**Background**

Home cooks who bake and preserve stone cherries by the kilo in a short season. Hand pliers take one cherry at a time and spatter juice. We want a hand-worked countertop cherry pitter that is filled by the handful and keeps pits and fruit apart.

**Goals**

- Stone washed, stemmed cherries of 20 to 28 mm, with pits up to 11 x 9.5 mm, one at each push.
- Feed itself from a handful of fruit.
- Need no more than 60 N of hand force.
- Deliver the fruit into a shallow dish up to 30 mm high.
- Hold the pits of 1.5 kg of cherries, with the level in view.
- Come apart for washing without tools.

**Constraints**

- Volume: 60,000 a year.
- Fits a shelf space 320 mm high, 250 mm long and 130 mm wide. Mass up to 400 g.
- Survives a palm leaning on it with 200 N, in the direction of the push, at the end of the stroke.
- Life: 50,000 pushes.
- Sharp edges are covered at rest.
- Fruit juice, and hand washing at up to 60 °C. Everything that touches fruit meets the EU food-contact rules.
- Factory cost up to 5 euros, for a shop price near 25.
- We are a housewares maker with our own assembly. Between us and our regular suppliers we have turning, plastics and rubber moulding, die casting, glass, sheet-metal pressing, wire work, grinding, welding, plating and printing. Our mould tools can have side slides, but no lifters or slanted slides.

## Design

**Getting the fruit off the seat**

The fruit sets the working sizes. Every passage must clear a 28 mm ball, and the hole under the seat must pass an 11 mm pit. The loads are 60 N at most through a cherry and 200 N from a palm at the end of the stroke.

Piercing is easy; clearing the seat for the next cherry is the problem. An upright plunger lifts the stoned cherry and drops it back where it was, so it needs a kicker, with more pieces and another motion to time. If the plunger leans, the cherry rides up on the punch, moves sideways as it rises, and falls beyond a ridge. The lean does the kicker's work for nothing, and the 5 euro limit settles it.

How much lean? I put the ridge 12 mm from the axis, 11.5 mm above the seat. It holds a 28 mm cherry about 2 mm to one side of the axis and a 20 mm one 2 mm to the other. The roof that strips the fruit is 53.5 mm above the seat. At 20° a stripped 28 mm cherry would hang 1.7 mm on the feed side of the ridge and fall back. At 35° it would clear by 6 mm, but the push would meet the table only 4 mm inside the rear feet, and the feet would need a friction of 0.70. I take 27.5°: the largest cherry clears by 2.3 mm, the push lands 25 mm inside the rear feet, and the friction needed is tan 27.5° = 0.52.

A pitter under 400 g can't hold itself down, so that landing point matters. It also limits the height. Each 10 mm that I raise the plunger moves the push 5 mm back, so the 40 mm more that a deep bowl asks for would leave under 4 mm of margin, and the shelf has only 15 mm to spare. The spout therefore ends about 37 mm above the table: enough for the 30 mm dish, not for a deep bowl.

The stroke follows. The points rest 1.5 mm behind the stripping roof and must end 8 mm past the membrane's face, to carry the pit clear of its folded flaps: 1.5 + 53.5 + 8 = 63 mm.

**One cherry at a time**

The hopper has two nearly level shelves that fall backward and inward to a round-bottomed trough. The trough narrows toward a throat about 30 mm wide and 34 mm high. Two 20 mm cherries, one leaning over the other, need 20 + √(20² − 10²) = 37 mm, so they can't enter together.

The seat's floor is a silicone block with a cross-shaped opening. Its flaps are 1.2 mm thick over a 14.5 mm bore, which leaves 12.1 mm for the pit when they fold. They hold back the flesh, and wipe off a clinging pit on the return. The block slides in from the side and comes out by a tab.

**Punch, spring and plunger**

A solid 8.5 mm stainless bar 196 mm long weighs 88 g, and most of that would be paid for and not needed. Two stamped angles of 0.76 mm 304 strip, laser-welded back to back, make four ribs of the same span with about 18 g. Their edges run back from four outer points and leave a hollow 1.8 mm deep that centres the pit. At the relieved neck the section has I = 0.76 × 6³/12 = 13.7 mm⁴. Taken as a 166 mm cantilever it buckles near 240 N, if the welds make the halves act as one.

The return spring surrounds the punch: 0.9 mm stainless wire, 11.7 mm outside, 80 active coils, 281 mm free. Its rate is 0.057 N/mm, so it gives 5 N at its fitted 193 mm and 8.6 N at 130 mm. The stress is about 360 MPa, low for spring wire over 50,000 strokes. It is slender, so the punch guides it inside and two staves in the column outside.

A dark ABS sleeve takes the palm and carries the punch in a grooved boss. It slides on a 35 x 29 mm column whose section keeps it from turning. A grid of ribs under the crown lands on the column's top, so the 200 N never reaches punch, spring or seat. At its weakest, beside the tops of the slits, the column has about 125 mm² left: 1.6 MPa.

At the top, two hooks on snap tongues in the column catch ledges in the sleeve. The tongues are 33 mm long to the hook, so the 0.95 mm of bending at assembly strains them only 0.3%. A pinch just below the sleeve is meant to free the plunger for washing. Ledges inside a deep sleeve need lifters, which our tools don't have, so they go on a separate collar cemented into the mouth. The collar is also the bearing, at two places 37 mm apart with 0.2 mm of play a side, or 0.33 mm where only the corners bear. That lets the points wander 0.33 + 92.5 × 0.53/37 = 1.7 mm, and the hole in the column's floor leaves them 2 mm.

**One moulding above, a clear box below**

Deck, hopper, seat, spout and column could be two mouldings with a joint at the column's foot. A palm pressing straight down would put 92 N across the column there, at 142 mm: 13.1 N·m on a cemented joint, plus another tool. I make them one ABS moulding. Its tool opens along the column, because we have no slanted slides; side slides form throat, spout, flanks and the back of the lip.

The container must be clear, to show the pits. Glass 4 mm thick over some 470 cm² would weigh 470 g, more than the whole limit. Moulded SAN at 2 mm is about 100 g, and takes warm water and juice better than plain polystyrene. The box flares from 128 x 93 mm to 136 x 103 mm, so it leaves a straight-pull tool. Below the notch for the spout it holds about 0.48 litre. The pits of 1.5 kg of the smallest cherries, about 360 of them at 0.52 cm³, pack into 0.31 litre.

The top's tapered lip drops inside the rim, and four round detents click into it; that they hold it for carrying isn't shown. Four EPDM pads, blanked from 5 mm sheet, press into sockets in the floor.

**Putting it together**

Feet go into the container and the membrane into the seat. The collar is cemented into the sleeve and the welded punch pressed in after it. The spring drops into the column, the plunger snaps over it, and the top clicks onto the container.

**Check against the brief**

The stirring arm, the buffer, the front feet's bow, the latch, the pusher, the guards, the points' cap and the prints called for below are not in the model yet; all hold up its release and must be costed.

- Cherries of 20 to 28 mm, pits to 11 x 9.5 mm: the passages meet it; the step over the ridge is to be tested. The narrowest passage is 28.4 mm and the pit has 12.1 mm. A 28 mm cherry clears the ridge by 2.3 mm when it hangs on the axis, but by only 0.8 mm if it settles 1.7 mm back under the roof; I would like 3 mm, so the ridge must move toward the axis, or the roof up.
- Feeding by the handful: not met yet, and to be tested once changed. I estimate that one cherry in five needs a nudge, and the first into an empty hopper may hop the ridge. A soft arm on the sleeve must stir the fruit at each push, ending above the cherry that waits at the throat; its shape and stiffness have to be worked out with fruit. A mark to be printed on the hopper asks for filling with the sleeve held down, so that the punch stops that first cherry.
- Hand force of 60 N: to be tested. I expect up to 40 N for the fruit and 8.6 N for the spring.
- Dish of 30 mm: met as modelled, at about 37 mm; to be checked on the bow that the front feet need.
- Pits of 1.5 kg, in view: met.
- Washing without tools: met for top and membrane, which come out by hand; not shown for plunger and spring. A finger has only 10 mm between the tongues' roots and the sleeve, so the force of the pinch is still to be calculated, and the tongues must start lower if it is too high.
- Size: met as modelled, at about 305 mm high, 232 mm long and 111 mm wide. That leaves 18 mm for the front feet ahead of the crown; to be checked once their bow is drawn.
- Mass: estimated at 300 g as modelled, to be weighed with the changes still to come.
- 200 N along the push: the column meets it, at 1.6 MPa in its section and about 12 MPa where the sleeve's ribs land on its top, against some 40 MPa at which ABS yields; the whole pitter is to be tested.
- 50,000 pushes: not met yet. The spring is easy. A plunger let fly brings 0.43 J to the hooks, with no buffer; I estimate up to 600 N on 17 mm² of catch, 35 MPa, close to the yield of ABS. It won't bear that 50,000 times, so a rubber buffer must take the blow. Its place, thickness and rubber have to be worked out, without letting the points down at rest. First samples need this test wet.
- Sharp edges covered at rest: to be tested. The points are covered by 1.4 to 1.5 mm. I allow 0.3 mm of tolerance for the top, 0.3 mm for sleeve and collar and 0.2 mm for the punch, 0.8 mm in all: that would use up a cover of 0.5 mm, but leaves 0.6 mm of this one. A fingertip pressed to the hole must show whether that is enough. A finger in the throat or spout during a stroke is not protected, and the points are bare when the plunger is out for washing. Both hazards stay open: the openings need guards that let cherries by, and the points a cap. A pusher is to come in the box for cherries that stick, and a warning is to be printed beside both openings.
- Washing at 60 °C and food contact: materials chosen for both; grades to be tested.
- Cost: not costed. The strip punch and single top moulding serve it; the arm, the buffer, the pusher, the guards, the cap, the prints, the bow and the latch will add to it. The sum must be done for 60,000 a year, tools included.

Other points are open. A push straight down falls ahead of the front feet and tips the pitter, so the hand must follow the column. The front feet must move out past the crown, on a bow less than 37 − 30 = 7 mm thick under the dish. Such a push falls 58 mm ahead of the container's rim and lifts the back of the top with up to 60 × 58/136 = 26 N, so a latch must hold it there. How the bow holds to the container, and the latch to its thin rim, has to be worked out. On a wet table the other hand must steady the container; the leaflet must say so, and the buyer has yet to be asked whether that will do. The pressed sleeve's mouth stays about 25 mm above the deck, to leave room for a finger; on a column 26 mm shorter it would close to 1.6 mm and nip one. The price is the 1.7 mm that the points can wander, so their aim at the pit is to be tested. The detents, which catch by a nominal 0.3 mm, may hold with well under the 26 N I want, and the rim is too thin for a deeper bite, so the latch must hold the top for carrying too. The top's walls are uneven, so sink marks are likely unless the thick spots are cored out before the tool is cut.

design.py (build123d, millimetres) builds the pieces and their assembly, and ends with product, the parts list, where each made piece names the folder of its shop programs. Its other words: bodies: what moves as one, the first standing still; joins: how the copies of a body hold; joints: a tree, each at 0 in the pose drawn; loose: taken away before the rest moves; stops: copies that meet at the end of a range; springs: their two ends; order: each copy with the way it comes from, and how far; show: about six seconds of the product at work; limbs: a latch, tab or flap that bends as part of its piece; yearly: how many are made in a year; spec: the ratings, loads, sizes and flows of such a product.

FILE: design.py
"""Countertop cherry pitter: a sprung, leaning plunger between a hopper and a spout, on a clear pit container."""
from functools import cache
from math import radians, sin, tan

from build123d import *


WALL = 2
PLAY = 0.25  # a side, between mouldings
DRAFT = 0.6  # degrees, in polished tools
SHUT_OFF = 3  # degrees, on the edges of notches, where cavity and core shut on each other
SLOPE, SHUT_SLOPE = tan(radians(DRAFT)), tan(radians(SHUT_OFF))

# Plans: x of front and back, half width and its x, radii of front, back, sides and corners
BASE_PLAN = (-65, 63, 46.5, -48, 330, 300, 700, 8.5)
RIM_PLAN = (-68.5, 67.5, 51.5, -48, 330, 300, 820, 12)
HOPPER_FOOT_PLAN = (-5, 67, 51, -48, 170, 300, 820, 12)
HOPPER_TOP_PLAN = (-13.5, 92.5, 57, 26, 220, 270, 330, 16)
COLUMN_PLAN = (-17.5, 17.5, 14.5, 0, 50, 50, 120, 7)
SLEEVE_PLAN = (-20.5, 20.5, 18.5, 0, 50, 50, 120, 11.5)
ROOM_PLAN = (*RIM_PLAN[:3], -57, *RIM_PLAN[4:])  # under the deck, with draft along the column

# Container and feet
BASE_Z, STEP_Z, RIM_Z, BASE_EDGE_R = 1, 84, 93, 0.8
BELLY = 0.65  # share of the flare that the walls have reached at half height
NOTCH_W, NOTCH_Z, NOTCH_R = 71, 47.5, 15
FOOT_D, FOOT_H, SOCKET_D, SOCKET_TAPER = 12, 5, 16, 3
FEET = [(x, side * y) for x, y in ((-54.5, 38), (53, 30.5)) for side in (-1, 1)]
RIM_WALL, RIM_CHAMFER, FOOT_SQUEEZE = 1.2, 0.6, 0.8
PIP_X, PIP_Z, PIP_R, PIP_BITE = (-58, 57), 88, 3, 0.3

# Deck and hopper
DECK_LINE = [(-72, 112.5), (-40, 114.5), (-6, 116)]  # x, z along the middle
HOPPER_LINE = [DECK_LINE[-1], (22, 121.5), (50, 123.5), (96, 123)]
CROWN_R, EDGE_R, HOPPER_Z = 900, 0.6, 126
DECK_LEVELS = [(RIM_Z, 0), (105, 1.2), (118, 5)]  # height, inset
LIP_LEVELS = [(STEP_Z + PLAY, 2.3), (86.5, RIM_WALL + 1.5 * PLAY), (RIM_Z, RIM_WALL + PLAY)]  # its tapered end finds the rim from 1.7 aside
ROOM_LEVELS = [(NOTCH_Z, RIM_PLAN, 2.5), (STEP_Z, RIM_PLAN, 3.3), (101, ROOM_PLAN, 3.5), (117, ROOM_PLAN, 6.3)]
BASIN_LEVELS = [(75, (10.5, 62, 49, *HOPPER_FOOT_PLAN[3:])), (RIM_Z, (0.5, 66, *HOPPER_FOOT_PLAN[2:])),
                (HOPPER_Z, (-17.5, *HOPPER_TOP_PLAN[1:]))]  # the hopper's front wall leans with the column
SHELF, SHELF_BACK, SHELF_IN = (8, 0, 96), 4, 3  # the floor falls backward and inward, so that the fruit joins the queue from behind
TROUGH = [(-12, 79, 12), (70, 92, 42)]  # x, height of the floor, radius: one cherry wide at the throat

# The punch's frame, in which chute, seat, column and plunger are measured: z up the punch from the deck, x up the ramp
LEAN = 27.5
PUNCH = Pos(-31.5, 0, 115) * Rot(Y=-LEAN)
STROKE = 63  # takes the points 8 past the membrane's face, and the pit clear of its folded flaps

# Chute and seat, for cherries of 20 to 28 mm with pits of up to 11 mm
CHUTE_R, CHUTE_WALL, CHUTE_TOP, SPOUT_X = 14.2, 1.6, 25, -100
SEAT_Z, SEAT_R, RIDGE_X, RIDGE_H, INLET_X = -47.5, 14.7, -12, 11.5, 26
THROAT_X, THROAT_H = 16.5, 34  # passes the largest cherry, but not one of the smallest over another
RAMP_LINE = [(SPOUT_X, -40.2), (-26, -39.4), (RIDGE_X, SEAT_Z + RIDGE_H), (THROAT_X, SEAT_Z + RIDGE_H + 1)]
CHUTE = [(x, z, CHUTE_R + (RIDGE_X - x) * SLOPE) for x, z in RAMP_LINE]
SEAT = [(x, -x * SLOPE, SEAT_R + x * SLOPE) for x in (RIDGE_X, INLET_X)]
STRIPPER_Z, VAULT_X = 6, 1.7  # a cherry is stripped on the spout's side of the ridge

# Spout, window and pit guard, from the floor
SPOUT_R, SPOUT_CENTRE, WINDOW_Z = 43.5, (-48, 43.5), 111.5
CEILING = Plane(Pos(RIM_PLAN[0], 0, WINDOW_Z) * Rot(Y=-2 * DRAFT))
GUARD_PLAN = [(-23.5, 0), (-11.5, -15.5), (15, -15.5), (15, 15.5), (-11.5, 15.5)]  # the seat bulges through its flat prow
GUARD_EDGE, GUARD_R = [(-27, 62), (-11, 57.5), (8.5, 66.5)], 2.5
GUARD_WALL = 1.5  # open at the back

# Column
SIDE = COLUMN_PLAN[2]
COLUMN_TOP, COLUMN_WALL, LEAD_IN = 138, 1.7, 0.5  # keeps 25 free for a finger under the pressed sleeve; the wall at its top
FLOOR_Z, DRAIN, DRAIN_D = STRIPPER_Z + WALL, (-10.5, 8.5), 4
STAVE_TOP, STAVE_WALL, STAVE_GAP = 137, 1, 7  # the wall at their top, the gap at their foot
BORE_LEVELS = [(z, COLUMN_WALL + (COLUMN_TOP - z) * SLOPE) for z in (-WALL, COLUMN_TOP + 1)]
PASS_L, PASS_W = 12.5, 5  # the cross in the floor stays 2 off the punch
TONGUE_Z, TONGUE_W, SLIT, SLIT_R = 90, 10.5, 1, 0.4
TONGUE_TOP, HOOK_Z, HOOK_W, HOOK_H = 128.5, 123, 16, 1.3  # long, so that a pinch at the roots frees the plunger for washing
HOOK_LEVELS = [(HOOK_Z, -HOOK_H), (HOOK_Z + 1.5, -HOOK_H), (TONGUE_TOP, PLAY)]  # square catch, gentle lead-in
BLADE_Z, GUSSET_Z, GUSSET_W = 104, 105, 6

# Sleeve and collar
SLEEVE_Z, SLEEVE_L, DOME_R, SLEEVE_EDGE_R = 100, 105.5, 200, 3
SLEEVE_WALL, REBATE_WALL, RIB, RIB_PITCH, GUIDE_SPAN = 1.6, 1.1, 1.2, 8, 21
BOSS_D, BOSS_BORE, GROOVE_W = 9, 4.5, 1.15  # the grooves narrow to less than the strip
COLLAR_H, CHEEK_H = 10, 37  # bearings and catch ledges are a collar, as the moulds have no lifters
CHEEK_X, CHEEK_ANGLE, GUIDE_PLAY, BOND = 6, 50, 0.2, 0.08  # the cheeks reach round the column's corners

# Punch, spring and membrane
TIP_Z, PUNCH_L, PUNCH_R, STRIP = STRIPPER_Z + 1.5, 196, 4.25, 0.76  # the points rest covered, but still in the floor's cross
SLANT, BEVEL, LAND = 30, 30, 0.1  # of the cutting edges, which run back from the points
HEAD_L, NECK_R, NECK_L = 7, 3, 24
TAIL_R, TAIL_L, BARB_R, BARB, BARB_PITCH, BARBS = 3, 30, 3.15, 0.6, 5, 3  # the barbs bite 0.3 to 0.4 a side into the drafted socket
SHOULDER = PUNCH_L - TAIL_L
RIB_ROOT = 2 * STRIP * sin(radians(45))  # where the bend ends, so that its crest lies on the axis
RIB_MID = RIB_ROOT - 1.5 * STRIP
HOLLOW = (PUNCH_R - RIB_ROOT) * tan(radians(SLANT))
WIRE, SPRING_D, COILS, SPRING_FREE = 0.9, 11.7, 80, 281  # 5 N at rest, 8.6 N pressed, at a shear modulus of 70 GPa
SPRING_L = COLUMN_TOP + STROKE - FLOOR_Z
MEMBRANE_W, MEMBRANE_H, MEMBRANE_ENDS, MEMBRANE_R, FLANGE_T, TAB = 21, 8, (-13, 17), 8, 3, (14, 24)
FLAP_T, MEMBRANE_BORE, CROSS_L, CROSS_W, EYE_D = 1.2, 14.5, 14, 2.4, 5.5
PIT_HOLE_D, BEAD_H = 16.5, 0.8

UPRIGHT = (Align.CENTER, Align.MIN)


def on_axis(z):
    return PUNCH * Pos(Z=z)


def barrel(plan, inset=0):
    """An outline of four bowed sides with round corners."""
    front, back, half, widest, front_r, back_r, side_r, corner_r = plan
    sides = [(front, 0, 0, front_r), (back, 0, 180, back_r), (widest, -half, 90, side_r), (widest, half, -90, side_r)]
    with BuildSketch() as outline:
        Circle(side_r)
        for x, y, inward, radius in sides:
            with Locations(Pos(x, y) * Rot(Z=inward) * Pos(X=radius)):
                Circle(radius - inset, mode=Mode.INTERSECT)
        fillet(outline.vertices(), corner_r - inset)
    return outline.face()


def between(plan, other, share):
    return [a + (b - a) * share for a, b in zip(plan, other)]


def stack(levels, ruled=True):
    """A loft through (height, plan, inset) levels."""
    with BuildPart() as body:
        loft([Pos(Z=z) * barrel(plan, inset) for z, plan, inset in levels], ruled=ruled)
    return body.part


def tapered(plan, levels, ruled=True):
    """A loft of one plan through (height, inset) levels."""
    return stack([(z, plan, inset) for z, inset in levels], ruled)


@cache
def tub(inset=0, floor=BASE_Z):
    """The container's bellied outside, or what lies inset within it above a floor."""
    levels = [(BASE_Z, BASE_PLAN), ((BASE_Z + RIM_Z) / 2, between(BASE_PLAN, RIM_PLAN, BELLY)), (RIM_Z, RIM_PLAN)]
    with BuildPart() as body:
        add(stack([(z, plan, inset) for z, plan in levels], ruled=False))
        split(bisect_by=Plane.XY.offset(floor))
    return body.part


def notch(inset=0):
    """The container's notch, which the apron fills."""
    with BuildPart() as body:
        with BuildSketch(Plane.YZ.offset(RIM_PLAN[0] - 1)) as outline, Locations((0, RIM_Z)):
            Trapezoid(NOTCH_W - 2 * inset, RIM_Z - NOTCH_Z - inset, 90 - SHUT_OFF, rotation=180, align=UPRIGHT)
            fillet(outline.vertices().group_by(Axis.Y)[0], NOTCH_R - inset)
        extrude(amount=6 * WALL)
    return body.part


def pips():
    """The detents on the top's lip, and their dimples in the container's rim."""
    spots = [spot for x in PIP_X for spot in tub(RIM_WALL - PIP_BITE).find_intersection_points(Axis((x, 0, PIP_Z), (0, 1, 0)))]
    with BuildPart() as balls, Locations([crest - normal * PIP_R for crest, normal in spots]):
        Sphere(PIP_R)
    return balls.part


def make_container():
    """Collects the pits and carries the top."""
    with BuildPart() as container:
        add(tub())
        fillet(container.edges().group_by(Axis.Z)[0], BASE_EDGE_R)
        # Room for the pits; rebate, lead-in and dimples for the top's lip; notch for its apron
        lead_in = tapered(RIM_PLAN, [(RIM_Z - 3 * RIM_CHAMFER, RIM_WALL + RIM_CHAMFER), (RIM_Z, RIM_WALL - RIM_CHAMFER)])
        for room in (tub(WALL, BASE_Z + WALL), tub(RIM_WALL, STEP_Z), lead_in, pips(), notch()):
            add(room, mode=Mode.SUBTRACT)
        fillet(container.faces().filter_by(Plane.XY).sort_by(Axis.Z)[1].edges(), BASE_EDGE_R)
        # Foot sockets
        with BuildPart() as sockets:
            with BuildSketch(Plane.XY.offset(BASE_Z + WALL)), Locations(FEET):
                Circle(SOCKET_D / 2)
            extrude(amount=FOOT_H - BASE_Z, taper=SOCKET_TAPER)
            fillet(sockets.edges().group_by(Axis.Z)[-1], BASE_EDGE_R)
        with BuildSketch(Plane.XY.offset(BASE_Z)), Locations(FEET):
            Circle((FOOT_D - FOOT_SQUEEZE) / 2)
        extrude(amount=FOOT_H - BASE_Z, mode=Mode.SUBTRACT)
    return container.part


def make_foot():
    """A rubber pad, pressed into its socket."""
    with BuildPart() as foot:
        with BuildSketch():
            Circle(FOOT_D / 2)
        extrude(amount=FOOT_H)
    return foot.part


@cache
def below_top(depth=0):
    """All that lies deeper than depth under the crowned top of deck and hopper."""
    axis = Axis((0, 0, PUNCH.position.Z - CROWN_R), (1, 0, 0))
    with BuildSketch(Plane.XZ) as side:
        with BuildLine():
            deck, hopper = [Spline([(x, z - depth) for x, z in line]) for line in (DECK_LINE, HOPPER_LINE)]
            Polyline(deck @ 0, (-140, RIM_Z), (-140, 0), (HOPPER_LINE[-1][0], 0), hopper @ 1)
        make_face()
    with BuildPart() as body:
        revolve(side.sketch.rotate(axis, -5).faces(), axis, 10)
    return body.part


def channel(stations, top, grow=0):
    """A round-bottomed way along x through (x, height of the floor, radius) stations, or the outside of its wall."""
    with BuildPart() as body:
        for n, (x, floor, radius) in enumerate(stations):
            half, middle = radius + grow, floor + radius
            wide = half + 2 * (top - middle) * SLOPE
            with BuildSketch(Plane.YZ.offset(x if n else x - grow)):
                with BuildLine():
                    ThreePointArc((-half, middle), (0, floor - grow), (half, middle))
                    Polyline((half, middle), (wide, top), (-wide, top), (-half, middle))
                make_face()
        loft(ruled=True)
    return body.part


@cache
def basin(grow=0):
    """The hopper's room: a shelf on each side, and between them the trough that lines the cherries up."""
    shelves = [Plane(Pos(SHELF) * Rot(side * SHELF_IN, SHELF_BACK)).offset(-grow) for side in (-1, 1)]
    with BuildPart() as body:
        Box(*[4 * HOPPER_Z] * 3)
        for shelf in shelves:
            split(bisect_by=shelf)
        add(channel(TROUGH, HOPPER_Z + CHUTE_TOP, grow))
        add(stack([(z, plan, WALL - grow) for z, plan in BASIN_LEVELS]), mode=Mode.INTERSECT)
    return body.part


def vault(grow=0):
    """The roof over the seat: it strips the fruit off the punch, and is open toward the spout."""
    radius = CHUTE_R + grow
    with BuildPart() as body:
        with BuildSketch(Plane.XZ):
            with BuildLine():
                dome = CenterArc((0, 0), radius, -90, 90)
                Polyline(dome @ 1, (SPOUT_X / 2, 0), (SPOUT_X / 2, SPOUT_X / 2 * SLOPE - radius), dome @ 0)
            make_face()
        revolve(axis=Axis.X)
    return Pos(VAULT_X, 0, STRIPPER_Z - CHUTE_R) * body.part


def drawer():
    """The membrane's block, and the pocket across the seat that it slides into from the far side."""
    near, far = MEMBRANE_ENDS
    with BuildPart() as body:
        with BuildSketch(Plane.XZ.offset(-far)), Locations((0, -FLANGE_T)):
            Rectangle(MEMBRANE_W, MEMBRANE_H, align=UPRIGHT)
        extrude(amount=far - near, taper=DRAFT)
        fillet(body.faces().sort_by(Axis.Y)[0].edges().sort_by(Axis.X)[0], MEMBRANE_R)
    return body.part


def drawer_case():
    """The walls and floor round the membrane's pocket."""
    with BuildPart() as body:
        with BuildSketch(Plane.XY.offset(-FLANGE_T - WALL)) as plan:
            Rectangle(MEMBRANE_W + 2 * CHUTE_WALL, 2 * (CHUTE_WALL - MEMBRANE_ENDS[0]))
            fillet(plan.vertices().group_by(Axis.Y)[0].sort_by(Axis.X)[0], MEMBRANE_R + CHUTE_WALL)
        extrude(amount=2 * MEMBRANE_H, taper=-DRAFT)
    return body.part


def pit_hole(depth):
    """The hole under the membrane, and the bead that clicks into it."""
    with BuildPart() as body:
        with BuildSketch(Plane.XY.offset(-FLANGE_T / 2)):
            Circle(PIT_HOLE_D / 2)
        extrude(amount=-FLANGE_T / 2 - depth)
    return body.part


def chute_side():
    """The chute seen from the side: the spout's round end, and all behind the front wall."""
    front = [(RIM_PLAN[0] + inset - WALL / 2, z) for z, _, inset in ROOM_LEVELS]
    with BuildPart() as body:
        with BuildSketch(Plane.XZ):
            Polygon((INLET_X, NOTCH_Z), (INLET_X, HOPPER_Z), *front[::-1], align=None)
            with Locations(SPOUT_CENTRE):
                Circle(SPOUT_R)
        extrude(amount=2 * CHUTE_R, both=True)
    return body.part


def pit_guard():
    """The skirt under the seat, which shields the membrane and leads pits and juice down."""
    low = GUARD_EDGE[1][1] - 1
    with BuildPart() as guard:
        with BuildSketch(Plane.XY.offset(low)) as plan:
            Polygon(*GUARD_PLAN, align=None)
            fillet(plan.vertices(), GUARD_R)
        extrude(amount=RIM_Z - low, taper=-DRAFT)
        extrude(offset(plan.sketch, -GUARD_WALL, mode=Mode.PRIVATE), amount=RIM_Z - low, taper=DRAFT, mode=Mode.SUBTRACT)
        with BuildSketch(Plane.XZ):
            Polygon(*GUARD_EDGE, (GUARD_EDGE[-1][0], RIM_Z), (GUARD_EDGE[0][0], RIM_Z), align=None)
        extrude(amount=2 * CHUTE_R, both=True, mode=Mode.INTERSECT)
    return guard.part


def tongue(grow=0):
    """The snap tongue in each side of the column: it widens toward its hook."""
    neck, blade = TONGUE_W / 2 + grow, HOOK_W / 2 + grow
    edge = [(neck, TONGUE_Z), (neck, SLEEVE_Z + SLIT - grow / 2), (blade, BLADE_Z - grow / 2), (blade, TONGUE_TOP + grow)]
    with BuildPart() as body:
        with BuildSketch(Plane.XZ.offset(SIDE), Plane.XZ.offset(-SIDE)):
            Polygon(*edge, *[(-x, z) for x, z in edge[::-1]], align=None)
        extrude(amount=WALL + SLIT, both=True)
    return body.part


def slits():
    """The gap round each tongue, with round ends at its root."""
    with BuildPart() as body:
        add(tongue(SLIT) - tongue())
        fillet(body.edges().filter_by(Axis.Y).group_by(Axis.Z)[0], SLIT_R)
    return body.part


def column():
    """The column's outside, which guides the sleeve."""
    with BuildPart() as gussets:
        add(tapered(COLUMN_PLAN, [(GUSSET_Z, PLAY / 5), HOOK_LEVELS[0]]))
        with BuildSketch(Plane.XZ), Locations((0, HOOK_Z)):
            Trapezoid(GUSSET_W, HOOK_Z - GUSSET_Z, 90 - SHUT_OFF, rotation=180, align=UPRIGHT)
        extrude(amount=2 * SIDE, both=True, mode=Mode.INTERSECT)
    with BuildPart() as body:
        add(tapered(COLUMN_PLAN, [(-SIDE, 0), (COLUMN_TOP - 2 * LEAD_IN, 0), (COLUMN_TOP, LEAD_IN)]))
        # Hooks that stop the sleeve's return, each on a gusset that keeps it from curling out of the catch
        add(tapered(COLUMN_PLAN, HOOK_LEVELS) & tongue(SLIT / 2))
        add(gussets.part)
        add(slits(), mode=Mode.SUBTRACT)
    return body.part


def column_bore():
    """A well that rinses through from top to floor."""
    seat_r, height = PASS_L / 2 + PLAY, STAVE_TOP - FLOOR_Z  # clears the spring and the cross
    with BuildPart() as room:
        add(tapered(COLUMN_PLAN, BORE_LEVELS))
        add(vault(CHUTE_WALL), mode=Mode.SUBTRACT)
        # Two staves keep the slender spring straight, and leave it open on both sides
        with BuildSketch(Plane.XY.offset(STAVE_TOP)):
            Circle(seat_r + height * SLOPE + STAVE_WALL)
        extrude(amount=-STAVE_TOP, taper=-DRAFT, mode=Mode.SUBTRACT)
        with BuildSketch(Plane.XY.offset(FLOOR_Z)):
            Circle(seat_r)
            Rectangle(STAVE_GAP, 2 * (SIDE - 2 * WALL))
        extrude(amount=height, taper=-DRAFT)
        # A cross for the punch, and a drain in each low corner
        with BuildSketch(Plane.XY.offset(-WALL)):
            for turn in (0, 90):
                RectangleRounded(PASS_L, PASS_W, PASS_W / 4, rotation=turn)
            with Locations(DRAIN, (DRAIN[0], -DRAIN[1])):
                Circle(DRAIN_D / 2)
        extrude(amount=FLOOR_Z + 2 * WALL)
    return room.part


def make_top_body():
    """Deck, hopper and column in one moulding, in the punch's frame. It leads the fruit over the seat to the spout."""
    with BuildPart() as top:
        # Deck, hopper, lip and apron, hollow from below
        add([tapered(RIM_PLAN, DECK_LEVELS, ruled=False), stack([(RIM_Z, HOPPER_FOOT_PLAN, 0), (HOPPER_Z, HOPPER_TOP_PLAN, 0)])])
        add(below_top(), mode=Mode.INTERSECT)
        deck, rim = top.faces().filter_by(GeomType.REVOLUTION)
        fillet((deck.edges() - rim.edges()) + (rim.edges() - deck.edges()), EDGE_R)
        for outside in (tapered(RIM_PLAN, LIP_LEVELS), tub() & notch(PLAY), pips(), PUNCH * column()):
            add(outside)
        add((stack(ROOM_LEVELS) & below_top(WALL)) - basin(WALL), mode=Mode.SUBTRACT)
        # The cherries' way: hopper, throat, seat, vault, ramp and spout
        ramp = PUNCH * channel(CHUTE, CHUTE_TOP, CHUTE_WALL) & chute_side()
        seat = on_axis(SEAT_Z) * channel(SEAT, CHUTE_TOP - SEAT_Z, CHUTE_WALL)
        keel = split(basin(WALL), Plane.XY.offset(STEP_Z + 1), Keep.BOTTOM, Mode.PRIVATE)
        for outside in (keel, ramp & below_top(WALL / 2), seat & below_top(WALL / 2), on_axis(SEAT_Z) * drawer_case(), pit_guard()):
            add(outside)
        passage = split(PUNCH * channel(CHUTE, CHUTE_TOP), CEILING, Keep.BOTTOM, Mode.PRIVATE)
        for room in (basin(), passage, PUNCH * vault(), PUNCH * column_bore()):
            add(room, mode=Mode.SUBTRACT)
        for room in (channel(SEAT, THROAT_H), drawer(), pit_hole(2 * WALL)):
            add(on_axis(SEAT_Z) * room, mode=Mode.SUBTRACT)
    with BuildPart() as moulding:
        add(PUNCH.inverse() * top.part)
    return moulding.part


def sleeve_taper(inset, length):
    return tapered(SLEEVE_PLAN, [(0, inset), (length, inset + length * SLOPE)])


def sleeve_form(wall=0, crown=0):
    """The sleeve's domed outside, or the room within its wall and crown."""
    with BuildPart() as body:
        add(sleeve_taper(wall, SLEEVE_L + 1))
        with Locations((0, 0, SLEEVE_L - DOME_R)):
            Sphere(DOME_R - crown, rotation=(0, 90, 0), mode=Mode.INTERSECT)
        fillet(body.faces().sort_by(Axis.Z)[-1].edges(), SLEEVE_EDGE_R - wall)
    return body.part

def make_push_sleeve():
    """Takes the palm's push and carries the punch."""
    boss_z, stop_z = TIP_Z + SHOULDER - SLEEVE_Z, COLUMN_TOP + STROKE - SLEEVE_Z
    with BuildPart() as room:
        add(sleeve_form(SLEEVE_WALL, WALL))
        # Side ribs: with the front and back walls, they close on the column's top as the punch goes through the fruit
        crest = SIDE - GUIDE_SPAN ** 2 / (8 * COLUMN_PLAN[6]) + GUIDE_PLAY + STROKE * SLOPE
        with BuildSketch(Plane.XY.offset(stop_z - STROKE)), GridLocations(GUIDE_SPAN, 2 * (crest + RIB), 2, 2):
            Rectangle(RIB, 2 * RIB)
        extrude(amount=SLEEVE_L, taper=-DRAFT, mode=Mode.SUBTRACT)
        # Boss, and a grid of ribs that seats the spring and stops on the column's top
        with BuildSketch(Plane.XY.offset(boss_z)):
            Circle(BOSS_D / 2)
        extrude(amount=SLEEVE_L - boss_z, taper=-DRAFT, mode=Mode.SUBTRACT)
        for turn in (0, 90):
            with BuildSketch(Pos(Z=stop_z) * Rot(Z=turn)), GridLocations(0, RIB_PITCH, 1, 3):
                Rectangle(2 * SLEEVE_PLAN[1], RIB)
            extrude(amount=SLEEVE_L - stop_z, taper=-DRAFT, mode=Mode.SUBTRACT)
    with BuildPart() as sleeve:
        add(sleeve_form())
        add(room.part, mode=Mode.SUBTRACT)
        add(sleeve_taper(REBATE_WALL, COLLAR_H), mode=Mode.SUBTRACT)
        # Socket for the punch: four grooves key its ribs, and the barbs bite into their floors
        with BuildSketch(Plane.XY.offset(boss_z)):
            Circle(BOSS_BORE / 2)
            with PolarLocations(0, 2), Locations(Pos(TAIL_R / 2, RIB_MID), Pos(RIB_MID, TAIL_R / 2) * Rot(Z=90)):
                Rectangle(TAIL_R, GROOVE_W)
        extrude(amount=TAIL_L, taper=DRAFT, mode=Mode.SUBTRACT)
    return sleeve.part

def cheeks():
    """The two sectors in which the collar rises beside the column."""
    edge = [(CHEEK_X + abs(y) / tan(radians(CHEEK_ANGLE)), y) for y in (-2 * SIDE, 0, 2 * SIDE)]
    with BuildPart() as body:
        with BuildSketch():
            Polygon(*edge, *[(-x, -y) for x, y in edge], align=None)
        extrude(amount=CHEEK_H, taper=SHUT_OFF)
    return body.part


def catch():
    """The stepped notch in each cheek: the gusset runs in its foot, and the hook lands on its steps."""
    foot, step = COLLAR_H - WALL, HOOK_Z - SLEEVE_Z
    edge = [((width + SLIT) / 2 + (z - step) * SHUT_SLOPE, z) for width, z in ((GUSSET_W, foot), (GUSSET_W, step), (HOOK_W, step), (HOOK_W, CHEEK_H))]
    with BuildPart() as body:
        with BuildSketch(Plane.XZ) as outline:
            Polygon(*edge, *[(-x, z) for x, z in edge[::-1]], align=None)
            fillet(outline.vertices().group_by(Axis.Y)[0], WALL)
        extrude(amount=2 * SIDE, both=True)
    return body.part


def make_collar():
    """Lines the sleeve's mouth, and bears on the column twice: with its ring at the mouth, and with the tips of its cheeks."""
    slack = GUIDE_PLAY + CHEEK_H * SLOPE
    with BuildPart() as collar:
        add([sleeve_taper(REBATE_WALL + BOND, COLLAR_H), sleeve_taper(SLEEVE_WALL + BOND, CHEEK_H) & cheeks()])
        add(tapered(COLUMN_PLAN, [(0, -GUIDE_PLAY), (CHEEK_H, -slack)]) - cheeks(), mode=Mode.SUBTRACT)
        add(tapered(COLUMN_PLAN, [(0, -slack), (CHEEK_H, -GUIDE_PLAY)]) & cheeks(), mode=Mode.SUBTRACT)
        add(catch(), mode=Mode.SUBTRACT)
    return collar.part


def rib_outline(relieved):
    """(radius, height) round one rib of the punch: cutting edge, head, neck if relieved, shoulder and barbed tail."""
    step = PUNCH_R - NECK_R
    neck = [(PUNCH_R, HEAD_L), (NECK_R, HEAD_L + step), (NECK_R, HEAD_L + NECK_L), (PUNCH_R, HEAD_L + NECK_L + 4 * step)]
    barb = [(BARB_R, 0), (BARB_R - BARB, BARB_PITCH)]
    tail = [(radius, PUNCH_L + n * BARB_PITCH + z) for n in range(-BARBS, 0) for radius, z in barb]
    return [(RIB_ROOT, HOLLOW), (PUNCH_R, 0), *(neck if relieved else []), (PUNCH_R, SHOULDER),
            (TAIL_R, SHOULDER), (TAIL_R - TAIL_L * SLOPE, tail[0][1]), *tail, (RIB_ROOT, PUNCH_L)]


def bevel_planes():
    """The ground faces behind the two cutting edges."""
    x, y, z = Vector(0, -1, 0).rotate(Axis.X, BEVEL).rotate(Axis.Y, SLANT)
    land = RIB_ROOT - STRIP - LAND
    return [Plane((PUNCH_R, land, 0), z_dir=(x, y, z)), Plane((land, PUNCH_R, 0), z_dir=(y, x, z))]


def make_punch_half():
    """An angle of strip. Two, welded back to back, make the four-ribbed punch; a straight rib faces the feed."""
    with BuildPart() as half:
        with BuildSketch(Plane.XY.offset(HOLLOW)), Locations((RIB_ROOT, RIB_ROOT)):
            Circle(2 * STRIP)
            Circle(STRIP, mode=Mode.SUBTRACT)
            Rectangle(2 * STRIP, 2 * STRIP, align=Align.MAX, mode=Mode.INTERSECT)
        extrude(amount=PUNCH_L - HOLLOW)
        for plane, relieved in ((Plane.XZ.offset(-RIB_MID), False), (Plane.YZ.offset(RIB_MID), True)):
            with BuildSketch(plane):
                Polygon(*rib_outline(relieved), align=None)
            extrude(amount=STRIP / 2, both=True)
        for plane in bevel_planes():
            split(bisect_by=plane, keep=Keep.BOTTOM)
    return half.part


def make_spring():
    """The return spring: the room that its coils take at the fitted length."""
    with BuildPart() as spring:
        with BuildSketch():
            Circle(SPRING_D / 2)
            Circle(SPRING_D / 2 - WIRE, mode=Mode.SUBTRACT)
        extrude(amount=SPRING_L)
    return spring.part


def make_membrane():
    """The seat's floor: its hollow centres the fruit and holds it back, and four flaps let the pit through and wipe it off."""
    with BuildPart() as bore:
        Cylinder(MEMBRANE_BORE / 2, 2 * MEMBRANE_H)
        add(channel(SEAT, THROAT_H, FLAP_T), mode=Mode.SUBTRACT)
    with BuildPart() as membrane:
        add([drawer(), pit_hole(BEAD_H)])
        # Tab to pull it out by
        with BuildSketch(Plane.XY.offset(-WALL)), Locations((0, MEMBRANE_ENDS[1])):
            RectangleRounded(*TAB, 2 * WALL)
        extrude(amount=FLANGE_T)
        add([channel(SEAT, THROAT_H), bore.part], mode=Mode.SUBTRACT)
        with BuildSketch():
            Circle(EYE_D / 2)
            for turn in (0, 90):
                SlotOverall(CROSS_L, CROSS_W, rotation=turn)
        extrude(amount=FLANGE_T, both=True, mode=Mode.SUBTRACT)
    return membrane.part


if __name__ == "__main__":
    foot, punch_half = make_foot(), make_punch_half()
    assembly = Compound(children=[
        Location() * make_container(),  # Container-1
        *[Location(place) * foot for place in FEET],  # Foot
        PUNCH * make_top_body(),  # Top body-1
        on_axis(SEAT_Z) * make_membrane(),  # Membrane-1
        on_axis(FLOOR_Z) * make_spring(),  # Spring-1
        *[on_axis(TIP_Z) * Rot(Z=turn) * punch_half for turn in (0, 180)],  # Punch half
        on_axis(SLEEVE_Z) * make_push_sleeve(),  # Push sleeve-1
        on_axis(SLEEVE_Z) * make_collar(),  # Collar-1
    ])

UP, UP_RAMP = Plane(PUNCH).z_dir, Plane(PUNCH).x_dir
FOOT_COPIES, PUNCH_COPIES = [f"Foot-{n + 1}" for n in range(len(FEET))], ["Punch half-1", "Punch half-2"]
TONGUES = {"near tongue": COLUMN_WALL - SIDE, "far tongue": SIDE - COLUMN_WALL}
LIFT = 60  # of the top, to empty the container
product = {
    "name": "Cherry pitter",
    "yearly": 60000,
    "pieces": {
        "Container": {"folder": "container", "material": "SAN", "finish": "clear"},
        "Foot": {"folder": "foot", "material": "rubber EPDM", "finish": "black rubber"},
        "Top body": {"folder": "top_body", "material": "ABS", "finish": "#f2f0f0 plastic"},
        "Membrane": {"folder": "membrane", "material": "silicone", "finish": "white rubber"},
        "Spring": {"folder": "spring", "material": "stainless spring steel 301", "finish": "stainless steel"},
        "Punch half": {"folder": "punch_half", "material": "stainless steel 304", "finish": "stainless steel"},
        "Push sleeve": {"folder": "push_sleeve", "material": "ABS", "finish": "#383c44 plastic"},
        "Collar": {"folder": "collar", "material": "ABS", "finish": "#383c44 plastic"},
    },
    "bodies": {
        "base": ["Container-1", *FOOT_COPIES],
        "top": ["Top body-1", "Membrane-1", "Spring-1"],
        "plunger": ["Push sleeve-1", "Collar-1", *PUNCH_COPIES],
    },
    "joins": [
        *[[foot, "Container-1", "press"] for foot in FOOT_COPIES],
        ["Top body-1", "Container-1", "snap"],  # four round detents, which a pull undoes
        ["Membrane-1", "Top body-1", "snap"],  # its soft bead clicks into the pit hole
        [*PUNCH_COPIES, "weld"],  # five laser tacks a side, while the tails stand in a nest too small for a head and two wedges hold the crests together
        *[[half, "Push sleeve-1", "press"] for half in PUNCH_COPIES],  # barbed
        ["Collar-1", "Push sleeve-1", "glue"],  # gap-filling ABS cement, in shear over ring and cheeks
    ],
    "joints": [
        {"name": "lift off", "type": "slide", "on": "base", "moves": "top", "at": [0, 0, RIM_Z], "axis": [0, 0, 1], "range": [0, LIFT], "loose": True},
        {"name": "press", "type": "slide", "on": "top", "moves": "plunger", "at": on_axis(SLEEVE_Z).position, "axis": -UP, "range": [0, STROKE]},
    ],
    "stops": [
        {"joint": "lift off", "at": 0, "between": ["Top body-1", "Container-1"]},
        *[{"joint": "press", "at": 0, "between": ["Collar-1", tongue]} for tongue in TONGUES],
        {"joint": "press", "at": STROKE, "between": ["Push sleeve-1", "Top body-1"]},
    ],
    "limbs": [
        {"name": name, "of": "Top body-1", "at": (PUNCH * Pos(0, y, TONGUE_Z)).position, "axis": (UP_RAMP * y).normalized(), "range": [0, 2],
         "box": [[-(HOOK_W + SLIT) / 2, y - 2 * WALL, BLADE_Z], [(HOOK_W + SLIT) / 2, y + 2 * WALL, TONGUE_TOP + SLIT / 2]]}
        for name, y in TONGUES.items()],
    "springs": [{"copy": "Spring-1", "from": ["top", on_axis(FLOOR_Z).position], "to": ["plunger", on_axis(FLOOR_Z + SPRING_L).position]}],
    "order": [
        {"put": ["Container-1"]},
        {"put": FOOT_COPIES, "from": [0, 0, -1], "travel": 10},
        {"group": "top", "steps": [
            {"put": ["Top body-1"]},
            {"put": ["Membrane-1"], "from": [0, 1, 0], "travel": 70},
            {"put": ["Spring-1"], "from": UP, "travel": COLUMN_TOP},
            {"group": "plunger", "steps": [
                {"put": ["Push sleeve-1"]},
                {"put": ["Collar-1"], "from": -UP, "travel": CHEEK_H + COLLAR_H},
                {"group": "punch", "steps": [{"put": PUNCH_COPIES[:1]}, {"put": PUNCH_COPIES[1:], "from": -UP_RAMP - (0, 1, 0), "travel": 10}]},
                {"put": ["@punch"], "from": -UP, "travel": SLEEVE_L}]},
            {"put": ["@plunger"], "from": UP, "travel": PUNCH_L}]},
        {"put": ["@top"], "from": [0, 0, 1], "travel": LIFT},
    ],
    "spec": {
        "size": [None, 110, 305],
        # The push follows the column, so half of it acts sideways: on a wet table the other hand steadies the container
        "work": [{"drive": "press", "by": "hand", "out": "press", "travel": STROKE, "newtons": 40}],
        "loads": [{"joint": "press", "newtons": 200}],  # a palm that leans on the lower stop
    },
    "show": [
        *[{"move": {"press": STROKE}, "seconds": 0.8}, {"move": {"press": 0}, "seconds": 0.6}] * 3,
        {"move": {"lift off": LIFT}, "seconds": 1}, {"move": {"lift off": 0}, "seconds": 1},
    ],
}
